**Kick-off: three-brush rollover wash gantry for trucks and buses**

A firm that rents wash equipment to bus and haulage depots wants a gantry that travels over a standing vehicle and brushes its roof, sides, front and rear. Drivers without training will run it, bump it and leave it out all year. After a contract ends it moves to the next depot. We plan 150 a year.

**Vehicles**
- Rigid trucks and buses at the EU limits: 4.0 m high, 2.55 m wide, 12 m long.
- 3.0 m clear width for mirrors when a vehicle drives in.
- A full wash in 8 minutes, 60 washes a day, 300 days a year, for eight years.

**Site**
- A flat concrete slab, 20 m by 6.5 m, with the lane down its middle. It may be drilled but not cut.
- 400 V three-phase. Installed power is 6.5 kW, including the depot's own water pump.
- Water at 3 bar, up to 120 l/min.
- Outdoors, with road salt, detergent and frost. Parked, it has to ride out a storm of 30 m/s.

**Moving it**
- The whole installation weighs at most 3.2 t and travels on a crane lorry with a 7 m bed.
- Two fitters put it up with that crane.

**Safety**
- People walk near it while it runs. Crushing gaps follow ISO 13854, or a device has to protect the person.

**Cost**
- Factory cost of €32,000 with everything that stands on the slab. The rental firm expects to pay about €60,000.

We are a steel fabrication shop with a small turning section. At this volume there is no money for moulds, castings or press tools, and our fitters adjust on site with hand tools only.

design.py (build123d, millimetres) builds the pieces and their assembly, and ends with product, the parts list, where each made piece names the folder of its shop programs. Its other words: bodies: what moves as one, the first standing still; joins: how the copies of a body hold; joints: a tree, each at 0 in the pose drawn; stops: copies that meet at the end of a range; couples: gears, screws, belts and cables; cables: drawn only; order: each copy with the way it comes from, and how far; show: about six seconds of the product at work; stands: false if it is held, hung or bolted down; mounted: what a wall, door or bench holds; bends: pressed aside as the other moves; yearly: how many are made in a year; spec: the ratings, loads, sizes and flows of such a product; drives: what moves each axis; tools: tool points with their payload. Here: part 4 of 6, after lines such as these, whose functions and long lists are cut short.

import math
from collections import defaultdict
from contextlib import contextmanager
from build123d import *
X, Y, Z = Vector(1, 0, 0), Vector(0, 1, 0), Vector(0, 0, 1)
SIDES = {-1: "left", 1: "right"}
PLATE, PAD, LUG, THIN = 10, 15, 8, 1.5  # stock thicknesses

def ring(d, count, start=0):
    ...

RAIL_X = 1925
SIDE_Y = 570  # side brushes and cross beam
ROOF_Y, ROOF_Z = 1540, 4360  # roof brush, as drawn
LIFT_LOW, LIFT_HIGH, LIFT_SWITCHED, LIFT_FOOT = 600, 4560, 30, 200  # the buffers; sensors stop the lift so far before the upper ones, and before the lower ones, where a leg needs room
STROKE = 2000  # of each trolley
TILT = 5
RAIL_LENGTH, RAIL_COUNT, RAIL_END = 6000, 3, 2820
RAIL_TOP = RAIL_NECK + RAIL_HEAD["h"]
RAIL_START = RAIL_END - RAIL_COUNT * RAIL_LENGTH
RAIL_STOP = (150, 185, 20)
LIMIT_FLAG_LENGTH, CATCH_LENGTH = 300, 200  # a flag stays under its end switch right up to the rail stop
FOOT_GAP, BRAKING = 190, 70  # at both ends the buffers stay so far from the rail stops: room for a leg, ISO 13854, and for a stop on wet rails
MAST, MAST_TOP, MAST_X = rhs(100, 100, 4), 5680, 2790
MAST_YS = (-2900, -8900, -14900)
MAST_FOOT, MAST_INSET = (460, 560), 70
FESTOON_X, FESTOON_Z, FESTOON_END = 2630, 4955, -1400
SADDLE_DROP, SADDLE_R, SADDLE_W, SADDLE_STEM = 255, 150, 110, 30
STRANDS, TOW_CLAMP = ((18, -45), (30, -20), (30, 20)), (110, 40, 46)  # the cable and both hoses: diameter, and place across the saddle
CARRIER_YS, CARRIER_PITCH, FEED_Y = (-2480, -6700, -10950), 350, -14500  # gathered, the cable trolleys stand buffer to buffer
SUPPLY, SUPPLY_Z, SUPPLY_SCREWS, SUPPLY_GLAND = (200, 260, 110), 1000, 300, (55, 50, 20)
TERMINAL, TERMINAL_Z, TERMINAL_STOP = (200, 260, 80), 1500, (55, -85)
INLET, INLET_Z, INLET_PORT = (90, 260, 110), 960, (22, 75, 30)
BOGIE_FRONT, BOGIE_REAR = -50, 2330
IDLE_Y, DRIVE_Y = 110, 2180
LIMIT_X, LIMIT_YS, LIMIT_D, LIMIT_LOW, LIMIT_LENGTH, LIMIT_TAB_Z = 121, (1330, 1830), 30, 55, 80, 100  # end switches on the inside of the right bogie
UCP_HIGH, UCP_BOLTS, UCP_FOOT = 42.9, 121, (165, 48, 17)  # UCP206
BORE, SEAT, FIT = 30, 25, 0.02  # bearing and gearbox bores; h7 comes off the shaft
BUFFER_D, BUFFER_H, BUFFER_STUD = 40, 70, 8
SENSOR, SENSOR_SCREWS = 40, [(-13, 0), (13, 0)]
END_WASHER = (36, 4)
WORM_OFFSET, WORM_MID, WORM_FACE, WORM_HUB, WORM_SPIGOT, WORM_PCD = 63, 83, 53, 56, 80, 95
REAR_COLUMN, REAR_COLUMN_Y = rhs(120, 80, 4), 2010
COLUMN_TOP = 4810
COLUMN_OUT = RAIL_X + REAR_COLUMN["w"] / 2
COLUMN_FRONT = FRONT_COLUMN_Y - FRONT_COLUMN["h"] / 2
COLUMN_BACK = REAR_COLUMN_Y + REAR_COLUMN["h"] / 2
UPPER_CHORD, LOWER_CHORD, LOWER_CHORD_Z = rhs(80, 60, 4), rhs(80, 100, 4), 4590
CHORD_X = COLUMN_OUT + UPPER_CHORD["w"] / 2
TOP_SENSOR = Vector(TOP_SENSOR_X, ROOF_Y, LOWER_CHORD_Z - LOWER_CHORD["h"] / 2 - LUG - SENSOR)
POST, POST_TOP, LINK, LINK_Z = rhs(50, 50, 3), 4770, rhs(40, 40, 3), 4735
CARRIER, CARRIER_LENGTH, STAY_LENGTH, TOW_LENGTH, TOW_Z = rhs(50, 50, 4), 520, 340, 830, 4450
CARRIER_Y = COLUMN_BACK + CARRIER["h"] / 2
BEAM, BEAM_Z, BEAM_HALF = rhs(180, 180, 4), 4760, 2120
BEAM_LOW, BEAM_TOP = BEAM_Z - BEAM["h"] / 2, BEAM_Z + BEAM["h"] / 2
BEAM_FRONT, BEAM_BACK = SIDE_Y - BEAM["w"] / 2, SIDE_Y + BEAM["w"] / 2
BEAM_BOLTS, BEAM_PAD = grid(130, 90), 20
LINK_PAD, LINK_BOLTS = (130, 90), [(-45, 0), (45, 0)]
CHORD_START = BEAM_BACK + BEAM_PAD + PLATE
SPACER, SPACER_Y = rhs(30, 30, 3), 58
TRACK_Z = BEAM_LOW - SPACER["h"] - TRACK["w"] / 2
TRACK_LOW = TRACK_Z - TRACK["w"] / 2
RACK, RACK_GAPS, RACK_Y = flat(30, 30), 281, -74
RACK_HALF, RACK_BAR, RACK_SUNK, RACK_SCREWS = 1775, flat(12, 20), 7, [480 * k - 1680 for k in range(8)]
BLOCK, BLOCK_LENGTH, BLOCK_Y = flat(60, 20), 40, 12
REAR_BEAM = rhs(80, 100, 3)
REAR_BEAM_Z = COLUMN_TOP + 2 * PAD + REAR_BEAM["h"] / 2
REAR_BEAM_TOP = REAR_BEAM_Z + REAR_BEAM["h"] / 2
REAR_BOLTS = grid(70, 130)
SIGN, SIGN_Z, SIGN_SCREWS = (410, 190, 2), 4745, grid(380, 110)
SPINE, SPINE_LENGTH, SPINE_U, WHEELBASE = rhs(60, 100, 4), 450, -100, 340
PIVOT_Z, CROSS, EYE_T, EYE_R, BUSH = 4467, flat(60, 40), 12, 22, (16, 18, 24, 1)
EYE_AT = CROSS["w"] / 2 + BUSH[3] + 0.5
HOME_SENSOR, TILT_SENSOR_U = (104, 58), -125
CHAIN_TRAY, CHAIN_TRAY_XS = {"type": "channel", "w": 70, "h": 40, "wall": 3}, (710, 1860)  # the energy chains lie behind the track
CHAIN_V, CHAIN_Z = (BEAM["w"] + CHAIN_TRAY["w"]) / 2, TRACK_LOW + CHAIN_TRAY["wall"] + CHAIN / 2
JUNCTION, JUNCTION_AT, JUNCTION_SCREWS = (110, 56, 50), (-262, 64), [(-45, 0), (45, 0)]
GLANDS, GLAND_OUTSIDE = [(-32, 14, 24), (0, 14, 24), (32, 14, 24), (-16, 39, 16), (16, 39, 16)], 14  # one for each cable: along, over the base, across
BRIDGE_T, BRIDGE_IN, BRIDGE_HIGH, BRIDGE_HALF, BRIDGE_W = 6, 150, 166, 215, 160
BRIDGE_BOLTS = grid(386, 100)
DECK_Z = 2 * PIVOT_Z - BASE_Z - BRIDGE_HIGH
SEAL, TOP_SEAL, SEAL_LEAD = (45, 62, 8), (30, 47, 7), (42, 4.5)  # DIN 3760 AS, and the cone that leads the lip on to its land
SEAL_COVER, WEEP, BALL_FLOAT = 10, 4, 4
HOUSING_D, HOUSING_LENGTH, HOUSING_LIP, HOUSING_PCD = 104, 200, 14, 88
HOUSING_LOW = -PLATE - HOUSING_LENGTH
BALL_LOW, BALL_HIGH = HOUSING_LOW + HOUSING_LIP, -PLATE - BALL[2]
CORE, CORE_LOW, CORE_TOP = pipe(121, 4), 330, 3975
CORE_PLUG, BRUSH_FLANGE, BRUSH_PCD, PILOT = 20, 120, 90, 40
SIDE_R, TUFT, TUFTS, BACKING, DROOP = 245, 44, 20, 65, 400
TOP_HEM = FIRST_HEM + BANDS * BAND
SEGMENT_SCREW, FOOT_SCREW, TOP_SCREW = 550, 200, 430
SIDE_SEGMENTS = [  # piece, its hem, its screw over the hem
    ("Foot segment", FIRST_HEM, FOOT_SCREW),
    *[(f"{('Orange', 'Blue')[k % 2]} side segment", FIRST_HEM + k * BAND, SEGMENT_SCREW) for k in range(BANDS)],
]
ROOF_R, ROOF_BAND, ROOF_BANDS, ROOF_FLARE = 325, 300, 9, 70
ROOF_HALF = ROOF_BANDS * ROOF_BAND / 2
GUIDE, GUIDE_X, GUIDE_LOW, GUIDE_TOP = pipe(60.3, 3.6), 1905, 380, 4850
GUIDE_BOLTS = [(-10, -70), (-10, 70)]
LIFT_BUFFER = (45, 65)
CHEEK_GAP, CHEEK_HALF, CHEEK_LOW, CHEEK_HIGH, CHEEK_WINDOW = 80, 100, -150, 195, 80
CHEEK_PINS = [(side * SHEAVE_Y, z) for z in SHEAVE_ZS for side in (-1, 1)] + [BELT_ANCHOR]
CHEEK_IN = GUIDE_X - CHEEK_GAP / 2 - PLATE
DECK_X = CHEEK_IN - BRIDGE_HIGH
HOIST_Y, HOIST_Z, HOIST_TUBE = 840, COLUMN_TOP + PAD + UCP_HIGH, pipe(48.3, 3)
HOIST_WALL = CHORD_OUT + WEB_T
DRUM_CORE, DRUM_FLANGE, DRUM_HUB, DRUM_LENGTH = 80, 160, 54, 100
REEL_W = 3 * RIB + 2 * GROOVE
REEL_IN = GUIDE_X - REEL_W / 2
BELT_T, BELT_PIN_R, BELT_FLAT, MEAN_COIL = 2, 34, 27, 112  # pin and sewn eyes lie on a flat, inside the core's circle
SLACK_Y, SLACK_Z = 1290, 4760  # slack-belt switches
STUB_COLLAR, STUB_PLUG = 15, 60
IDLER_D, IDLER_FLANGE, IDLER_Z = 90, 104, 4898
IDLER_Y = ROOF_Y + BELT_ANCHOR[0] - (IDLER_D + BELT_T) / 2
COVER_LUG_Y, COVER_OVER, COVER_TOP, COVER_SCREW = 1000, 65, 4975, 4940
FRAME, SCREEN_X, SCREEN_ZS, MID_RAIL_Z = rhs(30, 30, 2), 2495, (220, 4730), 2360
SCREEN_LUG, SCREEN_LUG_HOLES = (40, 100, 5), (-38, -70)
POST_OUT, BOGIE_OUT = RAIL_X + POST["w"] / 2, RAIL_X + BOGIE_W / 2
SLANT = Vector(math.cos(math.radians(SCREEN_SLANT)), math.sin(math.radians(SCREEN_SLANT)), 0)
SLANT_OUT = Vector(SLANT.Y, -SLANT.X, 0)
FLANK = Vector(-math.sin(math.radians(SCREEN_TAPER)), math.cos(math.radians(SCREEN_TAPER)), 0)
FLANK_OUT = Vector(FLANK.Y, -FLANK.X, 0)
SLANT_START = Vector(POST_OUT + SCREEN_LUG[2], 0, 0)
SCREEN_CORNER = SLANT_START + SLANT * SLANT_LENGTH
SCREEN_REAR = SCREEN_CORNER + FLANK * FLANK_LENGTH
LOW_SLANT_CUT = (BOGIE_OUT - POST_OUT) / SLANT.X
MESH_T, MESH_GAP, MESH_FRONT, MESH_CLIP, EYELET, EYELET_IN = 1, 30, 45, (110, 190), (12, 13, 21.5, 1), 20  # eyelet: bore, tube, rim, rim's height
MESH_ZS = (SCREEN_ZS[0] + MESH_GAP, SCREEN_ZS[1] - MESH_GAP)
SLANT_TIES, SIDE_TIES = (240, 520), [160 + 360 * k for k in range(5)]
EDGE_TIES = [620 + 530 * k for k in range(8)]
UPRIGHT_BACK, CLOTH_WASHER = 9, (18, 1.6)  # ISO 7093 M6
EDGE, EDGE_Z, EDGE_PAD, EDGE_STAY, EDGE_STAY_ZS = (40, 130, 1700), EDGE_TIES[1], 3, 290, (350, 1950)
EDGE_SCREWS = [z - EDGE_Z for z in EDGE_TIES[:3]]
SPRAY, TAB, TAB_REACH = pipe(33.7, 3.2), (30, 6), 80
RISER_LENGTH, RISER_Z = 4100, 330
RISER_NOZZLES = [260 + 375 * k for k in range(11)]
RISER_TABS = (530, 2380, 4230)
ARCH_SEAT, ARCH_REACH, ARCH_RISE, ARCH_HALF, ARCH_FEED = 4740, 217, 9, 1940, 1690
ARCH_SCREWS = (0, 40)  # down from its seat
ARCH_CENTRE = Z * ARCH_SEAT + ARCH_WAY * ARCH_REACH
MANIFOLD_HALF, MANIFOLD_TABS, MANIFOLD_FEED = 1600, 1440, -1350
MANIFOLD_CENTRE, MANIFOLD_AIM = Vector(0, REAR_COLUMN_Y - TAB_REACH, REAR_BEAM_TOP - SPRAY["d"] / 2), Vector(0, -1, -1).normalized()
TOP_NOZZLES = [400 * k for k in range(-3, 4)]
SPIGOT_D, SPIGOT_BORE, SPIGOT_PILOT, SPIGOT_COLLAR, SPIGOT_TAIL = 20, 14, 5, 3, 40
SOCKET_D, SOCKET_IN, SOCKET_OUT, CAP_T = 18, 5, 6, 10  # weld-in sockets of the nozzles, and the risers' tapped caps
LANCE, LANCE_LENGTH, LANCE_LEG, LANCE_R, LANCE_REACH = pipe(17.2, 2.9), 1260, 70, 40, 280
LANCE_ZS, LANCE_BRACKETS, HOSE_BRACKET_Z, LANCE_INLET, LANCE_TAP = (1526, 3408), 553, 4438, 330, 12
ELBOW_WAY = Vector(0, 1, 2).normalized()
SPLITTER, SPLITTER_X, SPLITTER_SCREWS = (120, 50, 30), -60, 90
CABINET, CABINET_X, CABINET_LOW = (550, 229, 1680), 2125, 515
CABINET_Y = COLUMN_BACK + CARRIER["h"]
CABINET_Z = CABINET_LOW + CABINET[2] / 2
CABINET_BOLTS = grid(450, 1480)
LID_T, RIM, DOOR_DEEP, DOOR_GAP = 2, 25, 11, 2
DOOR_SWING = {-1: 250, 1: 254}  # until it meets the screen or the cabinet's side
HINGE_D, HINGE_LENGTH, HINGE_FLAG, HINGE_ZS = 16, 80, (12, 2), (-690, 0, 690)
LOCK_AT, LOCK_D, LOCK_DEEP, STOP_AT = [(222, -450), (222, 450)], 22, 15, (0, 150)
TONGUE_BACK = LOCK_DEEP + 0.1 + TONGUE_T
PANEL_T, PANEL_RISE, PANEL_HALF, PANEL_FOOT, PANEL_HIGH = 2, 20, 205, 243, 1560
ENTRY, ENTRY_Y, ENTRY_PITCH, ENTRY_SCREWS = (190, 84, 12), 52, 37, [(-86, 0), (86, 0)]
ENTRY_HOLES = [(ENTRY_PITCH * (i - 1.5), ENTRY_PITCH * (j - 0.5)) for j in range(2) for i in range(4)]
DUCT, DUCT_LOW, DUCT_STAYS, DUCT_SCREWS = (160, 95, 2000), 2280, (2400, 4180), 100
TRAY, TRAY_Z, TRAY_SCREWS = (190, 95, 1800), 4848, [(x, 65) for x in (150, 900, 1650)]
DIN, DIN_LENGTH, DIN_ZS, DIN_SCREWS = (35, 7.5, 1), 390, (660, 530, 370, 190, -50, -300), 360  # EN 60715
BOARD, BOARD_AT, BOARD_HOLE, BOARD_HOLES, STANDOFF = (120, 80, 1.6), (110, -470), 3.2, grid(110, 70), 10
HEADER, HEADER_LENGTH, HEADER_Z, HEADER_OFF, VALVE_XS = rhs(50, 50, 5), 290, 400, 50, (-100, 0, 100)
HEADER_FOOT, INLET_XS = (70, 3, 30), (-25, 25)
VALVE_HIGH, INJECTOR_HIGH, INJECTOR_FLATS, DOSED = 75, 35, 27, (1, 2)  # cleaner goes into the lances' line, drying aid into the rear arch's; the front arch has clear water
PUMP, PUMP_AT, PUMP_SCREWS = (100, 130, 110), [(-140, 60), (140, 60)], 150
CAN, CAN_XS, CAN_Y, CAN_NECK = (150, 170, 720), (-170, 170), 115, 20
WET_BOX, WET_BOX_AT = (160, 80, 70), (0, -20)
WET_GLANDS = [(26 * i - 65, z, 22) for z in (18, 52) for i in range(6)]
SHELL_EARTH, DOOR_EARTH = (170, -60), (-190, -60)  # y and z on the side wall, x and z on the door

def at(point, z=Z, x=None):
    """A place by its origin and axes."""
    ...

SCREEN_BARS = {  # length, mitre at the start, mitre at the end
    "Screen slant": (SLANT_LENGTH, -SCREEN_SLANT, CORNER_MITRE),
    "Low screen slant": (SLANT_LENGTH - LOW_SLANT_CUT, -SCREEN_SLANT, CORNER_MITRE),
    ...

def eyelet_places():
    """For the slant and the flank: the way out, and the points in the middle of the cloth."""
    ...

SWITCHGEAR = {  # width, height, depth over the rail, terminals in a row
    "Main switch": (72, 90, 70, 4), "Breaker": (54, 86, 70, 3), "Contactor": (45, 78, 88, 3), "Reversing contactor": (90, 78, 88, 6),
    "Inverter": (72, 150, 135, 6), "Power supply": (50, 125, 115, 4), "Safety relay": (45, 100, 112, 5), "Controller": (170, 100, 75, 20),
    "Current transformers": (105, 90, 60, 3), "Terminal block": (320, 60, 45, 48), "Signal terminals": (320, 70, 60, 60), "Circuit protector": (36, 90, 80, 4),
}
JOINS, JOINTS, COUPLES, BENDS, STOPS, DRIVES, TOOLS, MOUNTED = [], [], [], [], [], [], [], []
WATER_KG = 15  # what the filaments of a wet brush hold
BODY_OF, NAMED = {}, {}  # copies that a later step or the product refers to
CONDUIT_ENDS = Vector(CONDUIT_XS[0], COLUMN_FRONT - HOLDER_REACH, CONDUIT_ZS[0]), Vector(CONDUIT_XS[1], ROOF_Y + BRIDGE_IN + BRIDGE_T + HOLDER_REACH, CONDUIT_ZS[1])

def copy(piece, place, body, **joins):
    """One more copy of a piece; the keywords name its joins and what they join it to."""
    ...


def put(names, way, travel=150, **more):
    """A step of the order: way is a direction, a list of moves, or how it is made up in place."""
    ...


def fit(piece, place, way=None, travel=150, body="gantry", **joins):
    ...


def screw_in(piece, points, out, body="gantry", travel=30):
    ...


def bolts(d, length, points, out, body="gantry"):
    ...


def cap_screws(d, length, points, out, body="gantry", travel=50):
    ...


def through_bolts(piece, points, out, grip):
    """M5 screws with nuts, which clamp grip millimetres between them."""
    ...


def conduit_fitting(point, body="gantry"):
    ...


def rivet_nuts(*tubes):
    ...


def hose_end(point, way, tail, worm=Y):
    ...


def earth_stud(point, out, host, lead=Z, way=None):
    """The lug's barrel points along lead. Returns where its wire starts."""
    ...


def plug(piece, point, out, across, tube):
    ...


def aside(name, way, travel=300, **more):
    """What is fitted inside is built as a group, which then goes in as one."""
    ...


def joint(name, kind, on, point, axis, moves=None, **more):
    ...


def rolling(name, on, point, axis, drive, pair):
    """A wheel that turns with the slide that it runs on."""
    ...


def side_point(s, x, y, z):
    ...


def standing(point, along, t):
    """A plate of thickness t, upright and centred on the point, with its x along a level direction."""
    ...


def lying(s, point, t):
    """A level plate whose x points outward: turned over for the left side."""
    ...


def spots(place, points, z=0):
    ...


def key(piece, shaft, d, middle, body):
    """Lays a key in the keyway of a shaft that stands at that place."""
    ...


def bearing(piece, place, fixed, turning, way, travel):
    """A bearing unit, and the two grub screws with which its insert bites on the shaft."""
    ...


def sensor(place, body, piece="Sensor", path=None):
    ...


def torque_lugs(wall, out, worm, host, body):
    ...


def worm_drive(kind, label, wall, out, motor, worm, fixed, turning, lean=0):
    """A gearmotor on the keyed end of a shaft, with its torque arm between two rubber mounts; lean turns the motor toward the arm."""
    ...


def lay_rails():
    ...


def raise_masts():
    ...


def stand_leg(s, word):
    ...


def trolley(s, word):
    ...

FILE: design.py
def gimbal_eyes(pivot, axis, root, host, body):
    eyes = [(at(pivot + way * EYE_AT, way, root.cross(way)), way) for way in (axis, -axis)]
    names = [fit("Gimbal eye", place, -root, 80, body, weld=host) for place, _ in eyes]
    for name, (_, way) in zip(names, eyes):
        fit("Flanged bush", at(pivot + way * EYE_AT, -way), -way, 20, body, press=name)


def hang_beams():
    lengthwise = lambda v, z: at((-BEAM_HALF, SIDE_Y + v, z), X, Y)
    with aside("cross beam", Z, 700):
        place = at((0, SIDE_Y, BEAM_Z), -X, -Y)
        beam = fit("Cross beam", place)
        for s, word in SIDES.items():
            NAMED[word, "block"] = fit("Stop block", Pos(side_point(s, RAIL_X + SPINE_U - STROKE - BLOCK["w"], SIDE_Y + s * BLOCK_Y, BEAM_LOW - BLOCK_LENGTH)), -Z, weld=beam)
            fit("Beam cap", at(side_point(s, BEAM_HALF, SIDE_Y, BEAM_Z), X * s, Y * s), X * s, weld=beam)
            fit("Beam pad", at(side_point(s, CHORD_X, BEAM_BACK, BEAM_Z), Y, -X), Y, weld=beam)
            fit("Link pad", at(side_point(s, RAIL_X, BEAM_FRONT, LINK_Z), -Y, X), -Y, weld=beam)
        for side in (-1, 1):
            spacer = fit("Track spacer", lengthwise(side * SPACER_Y, BEAM_LOW - SPACER["h"] / 2), -Z, weld=beam)
            NAMED["track", side] = fit("Track", at((-BEAM_HALF, SIDE_Y + side * BEAM["w"] / 2, TRACK_Z), X, Z * side), -Z, weld=spacer)
        fit("Rack bar", at((0, SIDE_Y + RACK_Y + (RACK["w"] + RACK_BAR["w"]) / 2, TRACK_LOW - RACK_BAR["h"] / 2), X, -Y), -Z, weld=NAMED["track", -1])
        for start in (-CHAIN_TRAY_XS[1], CHAIN_TRAY_XS[0]):
            fit("Chain tray", at((start, SIDE_Y + CHAIN_V, TRACK_LOW), X, Y), Y, weld=NAMED["track", 1])
        rivet_nuts(beam)
        fit("Rack", at((0, SIDE_Y + RACK_Y, TRACK_LOW - RACK["h"] / 2), X, -Y), -Y)
        cap_screws(6, 35, [(x, SIDE_Y + RACK_Y - RACK["w"] / 2 + RACK_SUNK, TRACK_LOW - RACK_BAR["h"] / 2) for x in RACK_SCREWS], -Y)
        for s, word in SIDES.items():
            trolley(s, word)
        sign = at((0, BEAM_FRONT, SIGN_Z), -Y, X)
        fit("Sign", sign, -Y)
        bolts(6, 16, spots(sign, SIGN_SCREWS, SIGN[2]), -Y)
        splitter = fit("Splitter", Pos(SPLITTER_X, SIDE_Y, BEAM_TOP), Z)
        hose_end(Vector(SPLITTER_X, SIDE_Y, BEAM_TOP + SPLITTER[2]), Z, splitter)
        bolts(6, 45, [(SPLITTER_X + side * SPLITTER_SCREWS / 2, SIDE_Y, BEAM_TOP + SPLITTER[2]) for side in (-1, 1)], Z)
    for s in SIDES:
        for a, b in BEAM_BOLTS:
            fit("Bolt M16x30", at(side_point(s, CHORD_X + a, CHORD_START, BEAM_Z + b), Y), [Y * 35, X * math.copysign(250, s * a)] if a < 0 else Y, 35)
        bolts(12, 25, [side_point(s, RAIL_X + a, BEAM_FRONT - PAD - PLATE, LINK_Z + b) for a, b in LINK_BOLTS], -Y)
    feet = [Pos(side_point(s, RAIL_X, REAR_COLUMN_Y, COLUMN_TOP + PAD)) for s in SIDES]
    with aside("rear beam", Z):
        beam = fit("Rear beam", at((0, REAR_COLUMN_Y, REAR_BEAM_Z), X, Y))
        for foot in feet:
            fit("Rear beam foot", foot, -Z, weld=beam)
        rivet_nuts(beam)
        for s in SIDES:
            plug("Rear beam plug", side_point(s, COLUMN_OUT, REAR_COLUMN_Y, REAR_BEAM_Z), X * s, Y, beam)
    bolts(12, 30, [q for foot in feet for q in spots(foot, REAR_BOLTS, PAD)], Z)
    back = REAR_COLUMN_Y + REAR_BEAM["w"] / 2
    for start in (-TRAY[2], 0):
        fit("Cable tray", at((start, back + TRAY[0] / 2, TRAY_Z), X, Y), Y)
        put([copy("Bolt M6x16", at((start + along, back + THIN, TRAY_Z + up), Y), "gantry") for along, up in TRAY_SCREWS], [Y * 20, Z * 100])


def lift_guide(s, word):
    out = X * s
    p = lambda x, a, b: side_point(s, x, ROOF_Y + a, ROOF_Z + b)
    foot = side_point(s, GUIDE_X, ROOF_Y, GUIDE_LOW - PLATE)
    buffer_at = foot + out * LIFT_BUFFER[0] + Y * LIFT_BUFFER[1]
    with aside(f"{word} guide", -out, 500):
        plate = fit("Guide foot", lying(s, foot, PLATE))
        guide = fit("Guide", Pos(foot + Z * PLATE), Z, weld=plate)
        low = fit("Stop buffer", Pos(buffer_at + Z * PLATE), Z, 20)
        with aside(f"{word} carriage", Z, 800):
            inner = fit("Inner cheek", standing(p(CHEEK_IN + PLATE / 2, 0, 0), Y, PLATE), body="lift")
            bridge = fit("Bridge", at(p(DECK_X, 0, 0), out, Y), -out, body="lift", weld=inner)
            if s > 0:
                fit("Conduit holder", at(CONDUIT_ENDS[1], Z, -X), Y, body="lift", weld=bridge)
                conduit_fitting(CONDUIT_ENDS[1], "lift")
            put([copy("Roller sleeve", at(p(GUIDE_X, a, b), out), "lift") for a, b in CHEEK_PINS], out)
            for k, (a, b) in enumerate(CHEEK_PINS[:-1]):
                name = f"{word} guide roller {k + 1}"
                rolling(name, "lift", p(GUIDE_X, a, b), X, "lift", [fit("Guide roller", at(p(GUIDE_X, a, b), out), out, body=name), guide])
            outer = NAMED[word, "cheek"] = fit("Outer cheek", standing(p(GUIDE_X + (CHEEK_GAP + PLATE) / 2, 0, 0), Y, PLATE), out, body="lift")
            bolts(10, 100, [p(GUIDE_X + CHEEK_GAP / 2 + PLATE, a, b) for a, b in CHEEK_PINS], out, "lift")
    bolts(10, 20, [foot + out * a + Y * b + Z * PLATE for a, b in GUIDE_BOLTS], Z)
    top = COLUMN_TOP + PAD
    with aside(f"{word} stay", [Z * 110, out * 300]):
        fit("Guide stay", lying(s, side_point(s, GUIDE_X, ROOF_Y, top), PLATE))
        high = fit("Stop buffer", at((buffer_at.X, buffer_at.Y, top), -Z), -Z, 20)
    bolts(12, 25, [side_point(s, CHORD_X, ROOF_Y + side * UCP_BOLTS / 2, top + PLATE) for side in (-1, 1)], Z)
    plug("Guide plug", side_point(s, GUIDE_X, ROOF_Y, GUIDE_TOP), Z, X, guide)
    STOPS.extend({"joint": "lift", "at": z - ROOF_Z, "between": [outer, buffer]} for z, buffer in ((LIFT_LOW, low), (LIFT_HIGH, high)))


def flanged_stub(piece, label, place, face, out, body):
    """A shaft with its welded flange, bolted to the plug of a brush core."""
    flange = at(face, out, Plane(place).x_dir)
    with aside(label, out, 400):
        stub = fit(piece, place, body=body)
        fit("Brush flange", flange, -out, 60, body, weld=stub)
    bolts(10, 35, spots(flange, ring(BRUSH_PCD, 4, 45), PAD), out, body)
    return stub


def brush_bearings(label, place, shaft, fixed, turning, worm=None):
    """The housing goes on with its seal alone, then each bearing is pressed on by its inner ring. An end that carries no gearmotor floats."""
    out, level, inset = Plane(place).z_dir, lambda z: place * Pos(0, 0, z), 0 if worm else BALL_FLOAT
    with aside(f"{label} housing", out, 400):
        fit("Shaft seal", level(HOUSING_LOW), -out, 30, fixed, press=fit("Spindle housing", place, body=fixed))
    for seat, lower in ((level(BALL_LOW + inset), True), (level(BALL_HIGH - inset), False)):
        put([copy("Ball bearing outer ring", seat, fixed), copy("Ball bearing inner ring", seat, turning, press=shaft)], out, 220)
        if lower:
            fit("Bearing spacer" if worm else "Inner spacer", place, out, 220, fixed if worm else turning)
    fit("Circlip 35", level(0.05 - PLATE - inset), out, 170, turning)
    with aside(f"{label} deck", out, 200):
        deck = fit("Head deck", place, body=fixed)
        if worm:
            torque_lugs(place.position, out, worm, deck, fixed)
    with aside(f"{label} seal cover", out, 200):
        fit("Top seal", level(SEAL_COVER - TOP_SEAL[2]), out, 30, fixed, press=fit("Seal cover", place, body=fixed))
    bolts(8, 35, spots(place, ring(HOUSING_PCD, 4, 45), SEAL_COVER), out, fixed)


def roof_brush():
    """Each end runs in two bearings, so the core ties the carriages square: they neither swivel on their guides nor lean on their rollers' ends."""
    body, p = "roof brush", lambda x: Vector(x, ROOF_Y, ROOF_Z)
    with aside(body, Z, 1000):
        core = fit("Roof core", at(p(0), X, Y), body=body)
        for s in SIDES:
            fit("Core plug", at(p(s * ROOF_HALF), X * -s, Z), X * s, 60, body, weld=core)
        rivet_nuts(core)
        for k in sorted(range(-(ROOF_BANDS // 2), ROOF_BANDS // 2 + 1), key=abs):
            out = X if k >= 0 else -X
            piece = "Roof end segment" if abs(k) == ROOF_BANDS // 2 else f"{('Orange', 'Blue')[k % 2]} roof segment"
            fit(piece, at(p(k * ROOF_BAND), out, Z.cross(out)), out, ROOF_HALF + (2 - abs(k)) * ROOF_BAND, body)
            cap_screws(6, 16, [p(k * ROOF_BAND) + Z * BACKING], Z, body, ROOF_R)
        for s, word in SIDES.items():
            out, wall = X * s, p(s * DECK_X)
            stub = flanged_stub("Roof drive stub" if s > 0 else "Roof idle stub", f"{word} roof stub", at(wall, out, Z), p(s * ROOF_HALF), out, body)
            brush_bearings(f"{word} roof", at(wall, out, Y * -s), stub, "lift", body, Y if s > 0 else None)
        pair = worm_drive("Brush", "roof brush", p(DECK_X), X, Z, Y, "lift", body)
    for s in SIDES:
        bolts(10, 16, spots(at(p(s * DECK_X), X * s, Y), BRIDGE_BOLTS, BRIDGE_T), X * s, "lift")
    joint("roof spin", "hinge", "lift", p(0), X, body)
    TOOLS.append({"on": core, "at": p(0), "payload_kg": WATER_KG})
    DRIVES.append({"joint": "roof spin", "by": pair, "rated": 54, "peak": 110, "speed": 672})


def hoist():
    body, p = "hoist drum", lambda x: Vector(x, HOIST_Y, HOIST_Z)
    with aside("hoist shaft", Z):
        tube = fit("Hoist tube", at(p(STUB_COLLAR - REEL_IN), X), body=body)
        for s in SIDES:
            fit("Hoist drive stub" if s > 0 else "Hoist idle stub", at(p(s * HOIST_WALL), X * s, -Z), X * s, 100, body, weld=tube)
        for s in SIDES:
            out, drum = X * s, at(p(s * REEL_IN), X * s, -Z)
            key("Key", drum, BORE, REEL_W / 2, body)
            reel = fit("Drum", drum, out, 400, body)
            screw = drum * at((0, BORE / 2 + 12, (REEL_W + DRUM_LENGTH) / 2), Y)
            fit("Set screw M8x12", screw, Plane(screw).z_dir, 30, body)
            fit("Belt pin", drum * Pos(-BELT_PIN_R, 0, -1), -out, 100, body, press=reel)
            bearing("Pillow block", at(p(s * (CHORD_X - 18)), out, Y * s), "gantry", body, out, 300)
    for s, word in SIDES.items():
        seats = [side_point(s, CHORD_X, HOIST_Y + side * UCP_BOLTS / 2, COLUMN_TOP + PAD + UCP_FOOT[2]) for side in (-1, 1)]
        screw_in("Washer", seats, Z)
        bolts(12, 35, [q + Z * 2.5 for q in seats], Z)
        name, out, idler = f"{word} belt idler", X * s, side_point(s, REEL_IN, IDLER_Y, IDLER_Z)
        lug = side_point(s, COLUMN_OUT, IDLER_Y, IDLER_Z)
        fit("Idler pin", at(lug, -out), -out, 30)
        fit("End washer", at(lug, out), out, 15)
        bolts(10, 25, [lug + out * END_WASHER[1]], out)
        fit("Belt idler", at(idler, out), -out, 120, name)
        fit("Circlip 20", at(idler - out * 0.25, -out), -out, 15)
        joint(name, "hinge", "gantry", idler, X)
        sensor(Pos(side_point(s, GUIDE_X, SLACK_Y, SLACK_Z + LUG)), "gantry", "Slack switch", [out * -200])
        fit("Belt cover", at(side_point(s, COLUMN_OUT, (IDLER_Y + COVER_LUG_Y) / 2, COVER_SCREW), Z, out), Z)
        bolts(6, 10, [side_point(s, COLUMN_OUT + THIN, y, COVER_SCREW) for y in (COVER_LUG_Y, IDLER_Y)], out)
    pair = worm_drive("Hoist", "hoist", p(HOIST_WALL), X, -Z, Y, "gantry", body)
    sensor(at(TOP_SENSOR + Z * SENSOR, -Z, -X), "gantry")  # its face looks inward, at the carriage's outer cheek
    joint(body, "hinge", "gantry", p(0), X)
    COUPLES.append({"follows": body, "drive": "lift", "ratio": round(math.degrees(2 / MEAN_COIL), 4), "cable": True})  # the coil grows from 88 to 133 across; its mean is taken
    DRIVES.append({"joint": "lift", "by": pair, "rated": 2030, "peak": 2780, "speed": 135, "brake": True})  # 135 N m on the full coil's radius of 66.5


def side_brush(s, word):
    body, head, cross, out = f"{word} brush", f"{word} head", f"{word} cross", X * s
    p = lambda z: side_point(s, RAIL_X, SIDE_Y, z)
    wall, pivot = p(DECK_Z), p(PIVOT_Z)
    with aside(body, [Z * -4, out * -900]):
        core = fit("Side core", Pos(p(CORE_LOW)), body=body)
        fit("Core plug", at(p(CORE_TOP), -Z, X), Z, 60, body, weld=core)
        rivet_nuts(core)
        for piece, hem, screw in SIDE_SEGMENTS:
            fit(piece, Pos(p(hem)), Z, CORE_TOP - hem + 100, body)
            cap_screws(6, 16, [p(hem + screw) + Y * BACKING], Y, body, SIDE_R)
        spindle = flanged_stub("Spindle", f"{word} spindle", at(wall, Z, Y), p(CORE_TOP), Z, body)
        brush_bearings(head, Pos(wall), spindle, head, body, -out)
        pair = worm_drive("Brush", body, wall, Z, Y, -out, head, body)
        with aside(f"{word} bridge", Z):
            bridge = fit("Bridge", at(wall, Z, out), body=head)
            gimbal_eyes(pivot, X, -Z, bridge, head)
            fit("Gimbal cross", at(pivot, -Y, X), Z, 80, cross)
            for way in (X, -X):
                screw_in("Shoulder screw", [pivot + way * (CROSS["w"] / 2)], way, cross, 52)
            sensor(Pos(wall + out * TILT_SENSOR_U + Z * BRIDGE_HIGH), head, "Tilt sensor")
        bolts(10, 16, spots(Pos(wall), BRIDGE_BOLTS, BRIDGE_T), Z, head)
        for way in (Y, -Y):
            fit("Top segment", at(p(TOP_HEM), Z, way.cross(Z)), way, 2 * SIDE_R, body)
            cap_screws(6, 16, [p(TOP_HEM + TOP_SCREW) + way * BACKING], way, body, SIDE_R)
    for way, path in ((Y, Y), (-Y, [Y * -85, out * 400])):
        fit("Shoulder screw", at(pivot + way * (CROSS["w"] / 2), way), path, 52, cross)
    # The springs hold the brush plumb and damp it. It yields to the vehicle, and the tilt sensor stops the gantry at the end of this range
    swing = {"range": [-TILT, TILT], "holds_by": "load"}
    BENDS.extend([spring, bridge] for spring in NAMED[word, "springs"])
    joint(f"{word} tilt", "hinge", f"{word} trolley", pivot, Y, cross, **swing)
    joint(f"{word} lean", "hinge", cross, pivot, X, head, **swing)
    joint(f"{word} spin", "hinge", head, wall, Z, body)
    DRIVES.append({"joint": f"{word} spin", "by": pair, "rated": 54, "peak": 110, "speed": 672})
    TOOLS.append({"on": core, "at": p((CORE_LOW + CORE_TOP) / 2), "payload_kg": WATER_KG})


def nozzles(place, heights, tube):
    aim, points = Plane(place).x_dir, [(place * Pos(SPRAY["d"] / 2, 0, z)).position for z in heights]
    put([copy("Nozzle socket", at(point, aim), "gantry", weld=tube) for point in points], aim, 20)
    screw_in("Nozzle", [point + aim * SOCKET_OUT for point in points], aim)


def spigot(point, way, host, piece="Hose spigot"):
    """Returns the root of its tail, its direction and its name."""
    return point + way * SPIGOT_COLLAR, way, fit(piece, at(point, way), way, 60, weld=host)


def spray_pipes():
    r = SPRAY["d"] / 2
    for s, word in SIDES.items():
        p, out = lambda x, y, z: side_point(s, x, y, z), X * s
        post_in = RAIL_X - POST["w"] / 2
        for label, x, y, face, along, way in (("post", post_in + r, -TAB_REACH, p(post_in, 0, 0), -Y, -out), ("column", RAIL_X - TAB_REACH, COLUMN_FRONT + r, p(RAIL_X, COLUMN_FRONT, 0), -out, -Y)):
            place = at(p(x, y, RISER_Z), Z, -out)
            with aside(f"{word} {label} riser", -out, 80):
                riser = fit("Riser", place)
                fit("Pipe cap", at(p(x, y, RISER_Z), -Z), -Z, 40, weld=riser)
                tail = spigot(p(x, y, RISER_Z + RISER_LENGTH), Z, riser)
                for z in RISER_TABS:
                    fit("Pipe tab", at(face + Z * z, way, along), way, 40, weld=riser)
                nozzles(place, RISER_NOZZLES, riser)
                screw_in("Frost valve", [p(x, y, RISER_Z - CAP_T)], -Z)
            bolts(6, 20, [face + Z * z + way * TAB[1] for z in RISER_TABS], way)
            hose_end(*tail)
        for k, z in enumerate(LANCE_ZS):
            centre = p(POST_OUT - LANCE["d"] / 2, -LANCE_REACH, z)
            seats = [p(POST_OUT, 0, z + side * LANCE_BRACKETS) for side in (-1, 1)]
            with aside(f"{word} lance {k + 1}", -Y, 100):
                lance = fit("Lance", at(centre, Z, -out))
                for seat in seats:
                    fit("Lance bracket", at(seat, out, -Y), out, 40, weld=lance)
                fit("Lance tail", at(centre - out * (LANCE["d"] / 2) + Z * LANCE_INLET, -out, ELBOW_WAY), -out, 20, weld=lance)
                screw_in("Nozzle", [centre - out * LANCE_LEG + Z * (side * LANCE_LENGTH / 2) for side in (-1, 1)], -out)
            bolts(6, 20, [seat + out * LUG for seat in seats], out)
        fit("Lance bracket", at(p(POST_OUT, 0, HOSE_BRACKET_Z), out, -Y), out, 40)
        bolts(6, 20, [p(POST_OUT + LUG, 0, HOSE_BRACKET_Z)], out)
    for piece, half, feed, centre, aim, tab, seats in (
        ("Arch pipe", ARCH_HALF, ARCH_FEED, ARCH_CENTRE, -Z, "Arch bracket", [(side_point(s, post_in, 0, ARCH_SEAT), X * -s) for s in SIDES]),
        ("Roof manifold", MANIFOLD_HALF, MANIFOLD_FEED, MANIFOLD_CENTRE, MANIFOLD_AIM, "Pipe tab", [(Vector(x, REAR_COLUMN_Y, REAR_BEAM_TOP), Z) for x in (-MANIFOLD_TABS, 0, MANIFOLD_TABS)]),
    ):
        place = at(centre, X, aim)
        with aside(piece.lower(), Z):
            tube = fit(piece, place)
            ends = [spigot(centre + X * (s * half), X * s, tube) for s in SIDES]
            inlet = spigot(centre + X * feed - aim * r, -aim, tube, "Branch spigot")
            for seat, way in seats:
                if way.X:
                    fit(tab, at(seat + (way - X) * (TAB[1] / 2), X, -Y), -way, 120, weld=tube)
                else:
                    fit(tab, at(seat, way, -Y), Y, 120, weld=tube)
            nozzles(place, TOP_NOZZLES, tube)
        for seat, way in seats:
            bolts(6, 20, [seat + way * TAB[1] - Z * down for down in (ARCH_SCREWS if way.X else [0])], way)
        for tail in ends:
            hose_end(*tail)
        hose_end(*inlet, X)


def screen(s, word):
    out, m = X * s, lambda v: Vector(s * v.X, v.Y, v.Z)
    slant, facing, flank, outward, corner, rear = map(m, (SLANT, SLANT_OUT, FLANK, FLANK_OUT, SCREEN_CORNER, SCREEN_REAR))
    low, high = SCREEN_ZS
    post, lugs = corner - slant * UPRIGHT_BACK, []

    def lug(point, bar):
        lugs.append(at(point - out * SCREEN_LUG[2], out, Y * s))
        fit("Screen lug", lugs[-1], -out, 60, weld=bar)

    with aside(f"{word} screen frame", out, 700):
        for z, lower in ((low, "Low screen"), (high, "Screen")):
            start = m(SLANT_START + SLANT * (LOW_SLANT_CUT * (z == low))) + Z * z
            side = fit("Screen side", at(corner + Z * z, flank, outward), Z if z == high else None, **({"weld": uprights[1]} if z == high else {}))
            front = fit(f"{lower} slant", at(start, slant, facing), Z, weld=[side, uprights[0]] if z == high else side)
            arm = fit(f"{lower} arm", at(rear + Z * z, -out, Y), Z, weld=side)
            lug(start, front)
            lug(rear + Z * z - out * SCREEN_BARS[f"{lower} arm"][0], arm)
            NAMED[word, z] = front, side
            if z == low:
                uprights = [fit(piece, at(q + Z * (low + FRAME["h"] / 2), Z, way), Z, weld=bar) for piece, q, way, bar in (("Corner upright", post, facing, front), ("Screen upright", rear, outward, side))]
        lug(m(SLANT_START) + Z * MID_RAIL_Z, fit("Screen mid rail", at(m(SLANT_START) + Z * MID_RAIL_Z, slant, facing), -out, weld=uprights[0]))
        start = rear + Z * MID_RAIL_Z - out * (FRAME["w"] / 2 / FLANK_OUT.X)
        lug(start - out * SCREEN_BARS["Screen mid arm"][0], fit("Screen mid arm", at(start, -out, Y), -out, weld=uprights[1]))
        rivet_nuts(uprights[0])
        if s > 0:
            stays = [fit("Edge stay", at(rear + flank * (FRAME["w"] / 2) + Z * z, flank, outward), flank, weld=uprights[1]) for z in EDGE_STAY_ZS]
            tail = rear + flank * (EDGE_STAY + FRAME["w"])
            edge_bar = fit("Edge bar", at(tail + Z * (EDGE_Z - EDGE[2] / 2), Z, flank), flank, weld=stays)
            rivet_nuts(edge_bar)
            for way in (Z, -Z):
                plug("Edge bar plug", tail + Z * EDGE_Z + way * (EDGE[2] / 2), way, flank, edge_bar)
    for place in lugs:
        screw_in("Bolt M6x16", spots(place, [(0, z) for z in SCREEN_LUG_HOLES], SCREEN_LUG[2]), out, travel=700 if place is lugs[0] else 20)
    place = lying(s, (0, 0, sum(MESH_ZS) / 2), 0)
    with aside(f"{word} screen", out, 700):
        cloth = fit("Screen", place)
        eyelets = {copy("Eyelet", eye, "gantry", crimp=cloth): eye.position for eye in [place * at(point, way) for way, points in eyelet_places() for point in points]}
        put(list(eyelets), "threaded")
    seat = post + facing * (FRAME["w"] / 2 + MESH_T)
    seats = [seat + Z * z for z in EDGE_TIES[len(EDGE_SCREWS) * (s > 0):]]
    screw_in("Cloth washer", seats, facing)
    bolts(6, 16, [q + facing * CLOTH_WASHER[1] for q in seats], facing)
    if s > 0:
        for q, way in ((seat, facing), (tail + flank * (FRAME["w"] / 2), flank)):
            NAMED[fit("Safety edge", at(q + Z * EDGE_Z, Z, way), way)] = q + way * (EDGE[1] / 3) + Z * (EDGE_Z - EDGE[2] / 2)
            cap_screws(6, 20, [q + way * (2 * EDGE_PAD) + Z * (EDGE_Z + z) for z in EDGE_SCREWS], way, travel=EDGE[1] + 40)
    eyelet = lambda point: min(eyelets, key=lambda name: (eyelets[name] - point).length)
    tie = lambda point, toward, away, bar: copy("Screen tie", at(point, toward.cross(away), toward), "gantry", tie=[bar, eyelet(point)])
    ties = [tie(rear + Z * z, -flank, outward, uprights[1]) for z in EDGE_TIES]
    for z, toward in ((low, Z), (high, -Z)):
        ties += [tie(m(SLANT_START) + slant * along + Z * z, toward, facing, NAMED[word, z][0]) for along in SLANT_TIES]
        ties += [tie(corner + flank * along + Z * z, toward, outward, NAMED[word, z][1]) for along in SIDE_TIES]
    put(ties + [copy("Post tie", lying(s, side_point(s, RAIL_X, 0, z), 0), "gantry", tie=[NAMED[word, "post"], eyelet(side_point(s, RAIL_X, 0, z))]) for z in EDGE_TIES], "tied")


DIN_ROWS = (
    ["Terminal block"],
    ["Signal terminals"],
    ["Main switch", "Breaker", "Breaker", "Breaker", "Breaker", "Circuit protector"],
    ["Contactor", "Contactor", "Safety relay", "Power supply", "Controller"],
    ["Inverter"] * 4,
    ["Reversing contactor"] * 3 + ["Current transformers"],
)

def switchboard(face):
    for z, row in zip(DIN_ZS, DIN_ROWS):
        rail = fit("DIN rail", face(0, z), Y, 40)
        through_bolts("Bolt M5x10", spots(face(0, z), [(side * DIN_SCREWS / 2, 0) for side in (-1, 1)], DIN[2]), Y, DIN[2] + PANEL_T)
        x = -sum(SWITCHGEAR[piece][0] + 4 for piece in row) / 2
        for piece in row:
            wide = SWITCHGEAR[piece][0] + 4
            name = fit(piece, face(x + wide / 2, z, DIN[1]), X, DIN_LENGTH / 2 - x + 10, clamp=rail)
            NAMED[name] = face(x + wide / 2, z, DIN[1]).position
            x += wide
    board = face(*BOARD_AT, STANDOFF)
    screw_in("Standoff", spots(face(*BOARD_AT), BOARD_HOLES), Y)
    screw_in("Nut M3", spots(face(*BOARD_AT), BOARD_HOLES, -PANEL_T), -Y, travel=10)
    fit("Current board", board, Y, 40)
    cap_screws(3, 6, spots(board, BOARD_HOLES, BOARD[2]), Y)


def water_board(face):
    centre = face(0, HEADER_Z, HEADER_OFF).position
    with aside("water header", Y):
        header = fit("Water header", at(centre, X, Y))
        for s in SIDES:
            fit("Header end", at(face(s * HEADER_LENGTH / 2, HEADER_Z).position, Z * s, X * s), X * s, weld=header)
        for tail in [spigot(centre + X * x - Z * (HEADER["h"] / 2), -Z, header) for x in INLET_XS]:
            hose_end(*tail)
        for k, x in enumerate(VALVE_XS):
            seat = centre + X * x + Z * (HEADER["h"] / 2)
            fit("Solenoid valve", at(seat, Z, Y), Z, 40)
            hose_end(seat + Z * (VALVE_HIGH + INJECTOR_HIGH), Z, fit("Injector" if k in DOSED else "Check valve", at(seat + Z * VALVE_HIGH, Z, Y), Z, 40))
            if k in DOSED:
                elbow = NAMED["dosing", k] = at(seat + Y * (INJECTOR_FLATS / 2) + Z * (VALVE_HIGH + INJECTOR_HIGH / 2), Y, Vector(math.copysign(2, PUMP_AT[DOSED.index(k)][0]), 0, -1))
                fit("Hose elbow", elbow, Y, 20)
    feet = [face(s * (HEADER_LENGTH / 2 + HEADER_FOOT[2] - 10), HEADER_Z + z, HEADER_FOOT[1]).position for s in SIDES for z in (-22, 22)]
    through_bolts("Bolt M5x12", feet, Y, HEADER_FOOT[1] + PANEL_T)
    for x, z in PUMP_AT:
        fit("Dosing pump", face(x, z), Y)
        through_bolts("Bolt M5x12", spots(face(x, z), [(0, side * PUMP_SCREWS / 2) for side in (-1, 1)], 4), Y, 4 + PANEL_T)
    fit("Wet junction box", face(*WET_BOX_AT), Y)
    through_bolts("Cap screw M5x16", spots(face(*WET_BOX_AT), JUNCTION_SCREWS, 8), Y, 8 + PANEL_T)


def cabinet(s, word):
    o = side_point(s, CABINET_X, CABINET_Y, CABINET_Z)
    face = lambda x, z, off=0: at(o + Vector(x, THIN + PANEL_RISE + off, z), Y, -X)
    half, door, front = CABINET[2] / 2, f"{word} door", o + Y * (CABINET[1] + DOOR_GAP + DOOR_DEEP)
    pivots = [o + Vector(-(CABINET[0] + HINGE_D) / 2 - HINGE_FLAG[1], CABINET[1] + DOOR_GAP / 2, z) for z in HINGE_ZS]
    with aside(f"{word} cabinet", Y):
        shell = fit("Cabinet shell", Pos(o))
        lids = [fit("Cabinet lid", Pos(o + Z * z), Z * math.copysign(1, z), weld=shell) for z in (-half, half - LID_T)]
        frame = fit("Cabinet front", at(o + Y * CABINET[1], -Y, X), Y, weld=[shell, *lids])
        knuckles = [fit("Fixed knuckle", Pos(q), -X, 40, weld=shell) for q in pivots]
        NAMED[word, "shell earth"] = earth_stud(o + Vector(THIN - CABINET[0] / 2, *SHELL_EARTH), X, shell, way=[X * 60, Y * 200])
        for way in (Z, -Z):
            entry = at(o + way * half + Y * ENTRY_Y, way, X)
            fit("Hose entry" if s < 0 and way.Z > 0 else "Cable entry", entry, way, 40)
            through_bolts("Bolt M5x20", spots(entry, ENTRY_SCREWS, ENTRY[2]), way, ENTRY[2] + LID_T)
        with aside(f"{word} panel", Y):
            fit("Switchgear panel" if s > 0 else "Wet panel", Pos(o + Y * THIN))
            (switchboard if s > 0 else water_board)(face)
    bolts(8, 20, [o + Vector(x, THIN + PANEL_T, z) for x, z in CABINET_BOLTS], Y)
    for x in CAN_XS * (s < 0):
        fit("Chemical can", Pos(o + Vector(x, CAN_Y, LID_T - half)), [Z * 30, Y * 300], rests=lids[0])
    locks = {}
    with aside(door, [X * -16, Y * 200], turn={"at": o + Vector(CABINET[0] / 2 - RIM, CABINET[1] - LID_T, 0), "axis": Z, "angle": -3}):
        leaf = fit("Door", Pos(front), body=door)
        for q in pivots:
            fit("Door knuckle", Pos(q), -X, 40, door, weld=leaf)
        NAMED[word, "door earth"] = earth_stud(front + Vector(DOOR_EARTH[0], -THIN, DOOR_EARTH[1]), -Y, leaf)
        fit("Door gasket", at(front - Y * THIN, -Y, X), -Y, 60, door, glue=leaf)
        for k, (x, z) in enumerate(LOCK_AT):
            name, q = f"{word} lock {k + 1}", front + Vector(x, 0, z)
            put([copy("Lock housing", at(q, Y, X), door), barrel := copy("Lock plug", at(q, Y, X), name)], Y, 50)
            fit("Lock nut", at(q - Y * THIN, -Y), -Y, 40, door)
            tongue = fit("Lock tongue", at(q - Y * TONGUE_BACK, Y, X), -Y, 20, name)
            bolts(6, 10, [q - Y * TONGUE_BACK], -Y, name)
            joint(name, "hinge", door, q, Y, range=[0, 90], holds_by=[barrel, f"Lock housing-{barrel.rpartition('-')[2]}"])
            locks[name] = 90
        button = front + Vector(STOP_AT[0], 0, STOP_AT[1])
        fit("Stop button", at(button, Y), Y, 40, door)
        fit("Stop contacts", at(button - Y * THIN, -Y, X), -Y, 40, door)
    for q, knuckle in zip(pivots, knuckles):
        fit("Hinge pin", Pos(q), Z, 100, press=knuckle)
    joint(door, "hinge", "gantry", pivots[0], Z, range=[0, DOOR_SWING[s]], after=locks, holds_by=[tongue, frame])
    fit("Duct", Pos(side_point(s, CABINET_X, CABINET_Y, DUCT_LOW)), Y)
    bolts(6, 16, [side_point(s, CABINET_X + side * DUCT_SCREWS / 2, CABINET_Y + THIN, z) for z in DUCT_STAYS for side in (-1, 1)], Y)


TRAVEL = (RAIL_START + RAIL_STOP[0] - (BOGIE_FRONT - PLATE - BUFFER_H), RAIL_END - RAIL_STOP[0] - (BOGIE_REAR + PLATE + BUFFER_H))
LIMIT_FLAGS = (LIMIT_YS[0] + TRAVEL[0] + FOOT_GAP + BRAKING - LIMIT_FLAG_LENGTH / 2, LIMIT_YS[1] + TRAVEL[1] - FOOT_GAP - BRAKING + 10 + LIMIT_FLAG_LENGTH / 2)  # the gantry creeps the last metre home
joint("travel", "slide", "site", (0, IDLE_Y, RAIL_TOP), Y, "gantry", range=TRAVEL)
joint("lift", "slide", "gantry", (0, ROOF_Y, ROOF_Z), Z, range=[LIFT_LOW - ROOF_Z, LIFT_HIGH - ROOF_Z])
lay_rails()
raise_masts()
for side, word in SIDES.items():
    stand_leg(side, word)
DRIVES.append({"joint": "travel", "by": NAMED["right", "travel drive"], "rated": 2250, "peak": 3400, "speed": 150, "brake": True})  # the inverter holds the motors below their 225 mm/s
hang_beams()
for side, word in SIDES.items():
    lift_guide(side, word)
roof_brush()
hoist()
spray_pipes()
for side, word in SIDES.items():
    side_brush(side, word)
    cabinet(side, word)
    screen(side, word)


# ---------------------------------------------------------------- Cables, hoses and belts
#
# Supply rails
#   400 V 3~ 16 A  supply box with fuses and residual-current breaker, festoon cable 5 x 2.5 with four screened pairs, terminal block, main switch
#   400 V safe     behind both safety contactors: breaker 2 for inverters 1 and 2 (4.2 A), breaker 3 for inverters 3 and 4 (1.6 A),
#                  breaker 4 for the three reversing starters (6 A)
#   24 V 10 A      breaker 1, power supply, circuit protector with four branches of 4 A: safety relay, its contactors and the brakes (2.7 A);
#                  the controller's outputs to starters, valves and pumps (3.4 A); controller, sensors and current board (1.2 A); operating terminal with the wind meter (0.4 A)
#   earth          terminal block; a stud on each leg, cabinet and door; the motors by their cables; supply box, masts and rails to the slab's ring earth
#   water 3 bar    inlet with strainer and backflow preventer, two 19 mm festoon hoses, header; two of the three lines are dosed, each behind its own valve.
#                  Before a frost the site's air blows the lines out, and the valves under the risers open
# Loads and inputs; each motor cable is 4 x 1.5 with screened pairs for encoder and brake. They take 41 of the 48 power ways and 102 of the 120 signal ways
#   travel motors 2 x 0.37 kW, 2.2 A, with encoders   inverter 1, travel cables
#   travel brakes 2 x 24 V 0.55 A, spring-applied     safety relay's direct output, then inverter 1's brake output, signal terminals, travel cables
#   hoist motor 0.75 kW, 2 A, brake and encoder       inverter 2 and its brake output, hoist cable
#   traverse motors 0.25 kW, 0.8 A, with encoders     inverters 3 and 4, trolley cables, junction boxes
#   brush motors 0.75 kW, 2 A each                    starters 1 to 3, current transformers, roof and trolley cables
#   3 brush currents, 2 x 2 tilt signals              current board and trolley cables, 7 of the controller's 8 analogue inputs
#   home, trolley and both lift sensors, barrier      inputs of the controller, their own leads or the trolley cables
#   end switches, storm locks                         inputs of the controller, their own leads: each bars the travel, and its brakes fall in; a storm lock bars brushes, trolleys and lift too
#   slack switches                                    inputs of the controller, their own leads: hoist and travel stop, and the brake falls in
#   valves 3 x 0.33 A, dosing pumps 2 x 0.8 A         outputs of the controller, control cable, wet junction box
#   operating terminal                                24 V and the controller's bus, two of the festoon's pairs
#   wind meter                                        input of the operating terminal, then its bus
#   stop buttons on both doors and the terminal,      safety relay, two channels: at once inverter 1 loses its torque and the travel brakes fall in;
#   trip cords, safety edges                          the other inverters brake, 0.5 s later the contactors drop,
#                                                     the hoist's brake falls in and the valves shut; the terminal's button resets it
#

CABLES = []
BLACK, GREY, PALE, BLUE, ORANGE = "black rubber", "dark grey rubber", "#a9c4e6 plastic", "#12286e plastic", "#e07a0c plastic"
EARTH, SLEEVING = "#8fb52a plastic", "#1b2030 plastic"
MOTOR_CABLE, MULTICORE, LEAD, WIRE, HOSE, THIN_HOSE = 12, 16, 5, 6, 27, 16
HOSE_CRESTS = {-1: (2000, 520, 4960), 1: (1680, 470, 4990)}  # the slack of the lance hoses
GLAND_OUT = lambda motor: WORM_OFFSET + motor[0] / 2 + 22


def station(point, way=None, body="gantry"):
    return [body, Vector(point), *([Vector(way).normalized()] if way else [])]


def route(d, *corners, body="gantry"):
    """Stations along straight runs, with bends of three diameters' radius or more between them where the runs are long enough."""
    p = [Vector(q) for q in corners]
    runs = [b - a for a, b in zip(p, p[1:])]
    stations = [station(p[0], runs[0], body)]
    for k, (a, b) in enumerate(zip(runs, runs[1:])):
        back = min(3.3 * d * math.tan(math.radians(a.get_angle(b)) / 2) + d / 2, a.length / (2.05 if k else 1.05), b.length / (2.05 if k < len(runs) - 2 else 1.05))
        stations += [station(p[k + 1] - a.normalized() * back, a, body), station(p[k + 1] + b.normalized() * back, b, body)]
    return stations + [station(p[-1], runs[-1], body)]


def cable(d, finish, *stations):
    CABLES.append({"d": d, "finish": finish, "through": list(stations)})


def lay(d, finish, *corners, body="gantry"):
    cable(d, finish, *route(d, *corners, body=body))


def inside(s, x, y, z):
    """A point in a cabinet, from the middle of its back wall."""
    return side_point(s, CABINET_X, CABINET_Y, CABINET_Z) + Vector(x, y, z)


def entry(s, k, z):
    """A point over or under one of the eight holes of a cabinet's entry plates."""
    return inside(s, ENTRY_HOLES[k][0], ENTRY_Y + ENTRY_HOLES[k][1], z - CABINET_Z)


def pole(name, up, x=0):
    """Where a wire enters a unit on the top-hat rails, from above (1) or below (-1)."""
    return NAMED[name] + Vector(x, 14, up * SWITCHGEAR[name.rpartition("-")[0]][1] / 2)


ROOF_IN, FLOOR_IN, UNDER = CABINET_LOW + CABINET[2] - 40, CABINET_LOW + 90, CABINET_LOW - 47
UNDER_CHORD, TRAY_FLOOR, FACE = LOWER_CHORD_Z - LOWER_CHORD["h"] / 2 - 12, TRAY_Z + THIN, THIN + PANEL_RISE
WET_GLAND = lambda k: inside(-1, WET_BOX_AT[0] + WET_GLANDS[k][0], FACE + WET_GLANDS[k][1], WET_BOX_AT[1] + WET_BOX[1] / 2 + GLAND_OUTSIDE)
POWER, SIGNALS, BRANCHES = "Terminal block-1", "Signal terminals-1", "Circuit protector-1"


def from_terminals(k, strip=POWER, twin=0):
    """Up through the right cabinet's roof; twin is a lead's place in a grommet that takes two."""
    end, hole = pole(strip, 1, 2.4 * ENTRY_HOLES[k][0] + 18 * (k > 3) + twin), entry(1, k, ROOF_IN) + X * twin
    ahead = [end + Vector(0, 60, 30), end + Vector(0, 60, 170)] if strip == SIGNALS else []
    return [end, end + Z * 30, *ahead, hole]


def to_terminals(k, lane, strip=POWER, twin=0):
    end, side = pole(strip, -1, -150 + 12 * lane), inside(1, -220 - 14 * (lane % 3), 75 + 14 * (lane // 3), 0)
    return [entry(1, k, FLOOR_IN) + X * twin, Vector(side.X, side.Y, FLOOR_IN + 150), Vector(side.X, side.Y, end.Z - 45), end - Z * 35, end]


def across(k, lane, d, x, strip=POWER):
    """Up the right duct, and along the tray to x on the left."""
    y, z = COLUMN_BACK + 30 + 22 * lane, TRAY_FLOOR + d / 2
    return [*from_terminals(k, strip), entry(1, k, TOW_Z + 100), Vector(entry(1, k, 0).X, y, z - 120), Vector(entry(1, k, 0).X, y, z), Vector(x, y, z)]


def supply_gland(side, up):
    x, z, long = SUPPLY_GLAND
    return spots(NAMED["Supply box"], [(side * x, up * (SUPPLY[1] / 2 + long))], z)[0]


def site_wiring():
    start = supply_gland(1, 1)
    lay(MOTOR_CABLE, GREY, start, (start.X, start.Y, TERMINAL_Z - TERMINAL[1] / 2 - SUPPLY_GLAND[2]), body="site")
    plug, gland = Vector(MAST_X + 40, MAST_YS[-1], MAST_TOP + 20), Vector(start.X, start.Y, TERMINAL_Z + TERMINAL[1] / 2 + SUPPLY_GLAND[2])
    lay(LEAD, GREY, plug, plug + X * 20, (gland.X, gland.Y, plug.Z - 60), gland, body="site")  # from the wind meter
    for d, finish, side in ((STRANDS[0][0], BLACK, -1), (WIRE, EARTH, 1)):  # out of the slab
        start = supply_gland(side, -1)
        lay(d, finish, start, start - Z * 200, (start.X + 20 * side, MAST_YS[-1] - MAST_INSET - d, 400), (start.X + 20 * side, MAST_YS[-1] - MAST_INSET - d, 0), body="site")
    for y in MAST_YS:
        start, edge = NAMED[y, "mast earth"], MAST_X - MAST_INSET - 25
        lay(WIRE, EARTH, start, (start.X, start.Y, 40), (edge, start.Y, 40), (edge, start.Y, 0), body="site")
    for word in SIDES.values():
        start = NAMED[word, "rail earth"]
        lay(WIRE, EARTH, start, (start.X, RAIL_START - 20, start.Z), (start.X, RAIL_START - 45, 0), body="site")


def festoon():
    for k, (d, dx) in enumerate(STRANDS):
        x, top, arm = FESTOON_X + dx, FESTOON_Z - SADDLE_DROP + d / 2, TOW_Z + (CARRIER["h"] + TOW_CLAMP[2]) / 2
        if k == 0:
            gland = supply_gland(-1, 1)
            foot = [gland, gland + Z * 70, gland + Vector(0, -75, 70), gland + Vector(-100, -75, 170)]
        else:
            foot = spots(NAMED["Water inlet"], [((3 - 2 * k) * INLET_PORT[0], INLET[1] / 2 + INLET_PORT[2])], INLET_PORT[1])
        over = lambda y, body, sag=0.25: [station((x, y - 40, top - 3), (0, 1, 0.22 + 0.06 * k), body), station((x, y, top), Y, body), station((x, y + 150 * sag, top - 70 * sag ** 2), (0, 1, -sag), body)]
        stations = route(d, *foot, (foot[-1].X, foot[-1].Y, 3850), (x, foot[-1].Y, top - 200), (x, FEED_Y - 160, top - 65), body="site") + over(FEED_Y, "site")
        for n, y in reversed(list(enumerate(CARRIER_YS))):
            stations += over(y, f"cable trolley {n + 1}", 0.28 if n else 0.44 + 0.07 * k)
        stations.append(station((x, CARRIER_Y - 160, arm - 16), (0, 1, 0.25)))
        start = [(x, CARRIER_Y - CARRIER["h"] / 2, arm)]
        if k == 0:
            rest = [(x, CARRIER_Y + 90, arm), entry(1, 3, arm), *from_terminals(3)[::-1]]
        else:
            y, z, rise, hole, side = CABINET_Y + 40 + 35 * k, TRAY_FLOOR + d / 2, CABINET_X + 130 + 35 * k, (7, 4)[k - 1], (1, -1)[k - 1]
            spigot = inside(-1, side * INLET_XS[1], FACE + HEADER_OFF, HEADER_Z - HEADER["h"] / 2 - SPIGOT_COLLAR - SPIGOT_TAIL)
            rest = [(x, y + 40, arm), (rise, y + 40, arm), (rise, y, z), (entry(-1, hole, 0).X, y, z), entry(-1, hole, TOW_Z), entry(-1, hole, ROOF_IN - 30)]
            rest += [inside(-1, side * 215, 125, HEADER_Z + 170), inside(-1, side * 215, 125, HEADER_Z - 215), spigot - Z * 147, spigot]
        cable(d, BLACK, *stations, *route(d, *start, *rest))
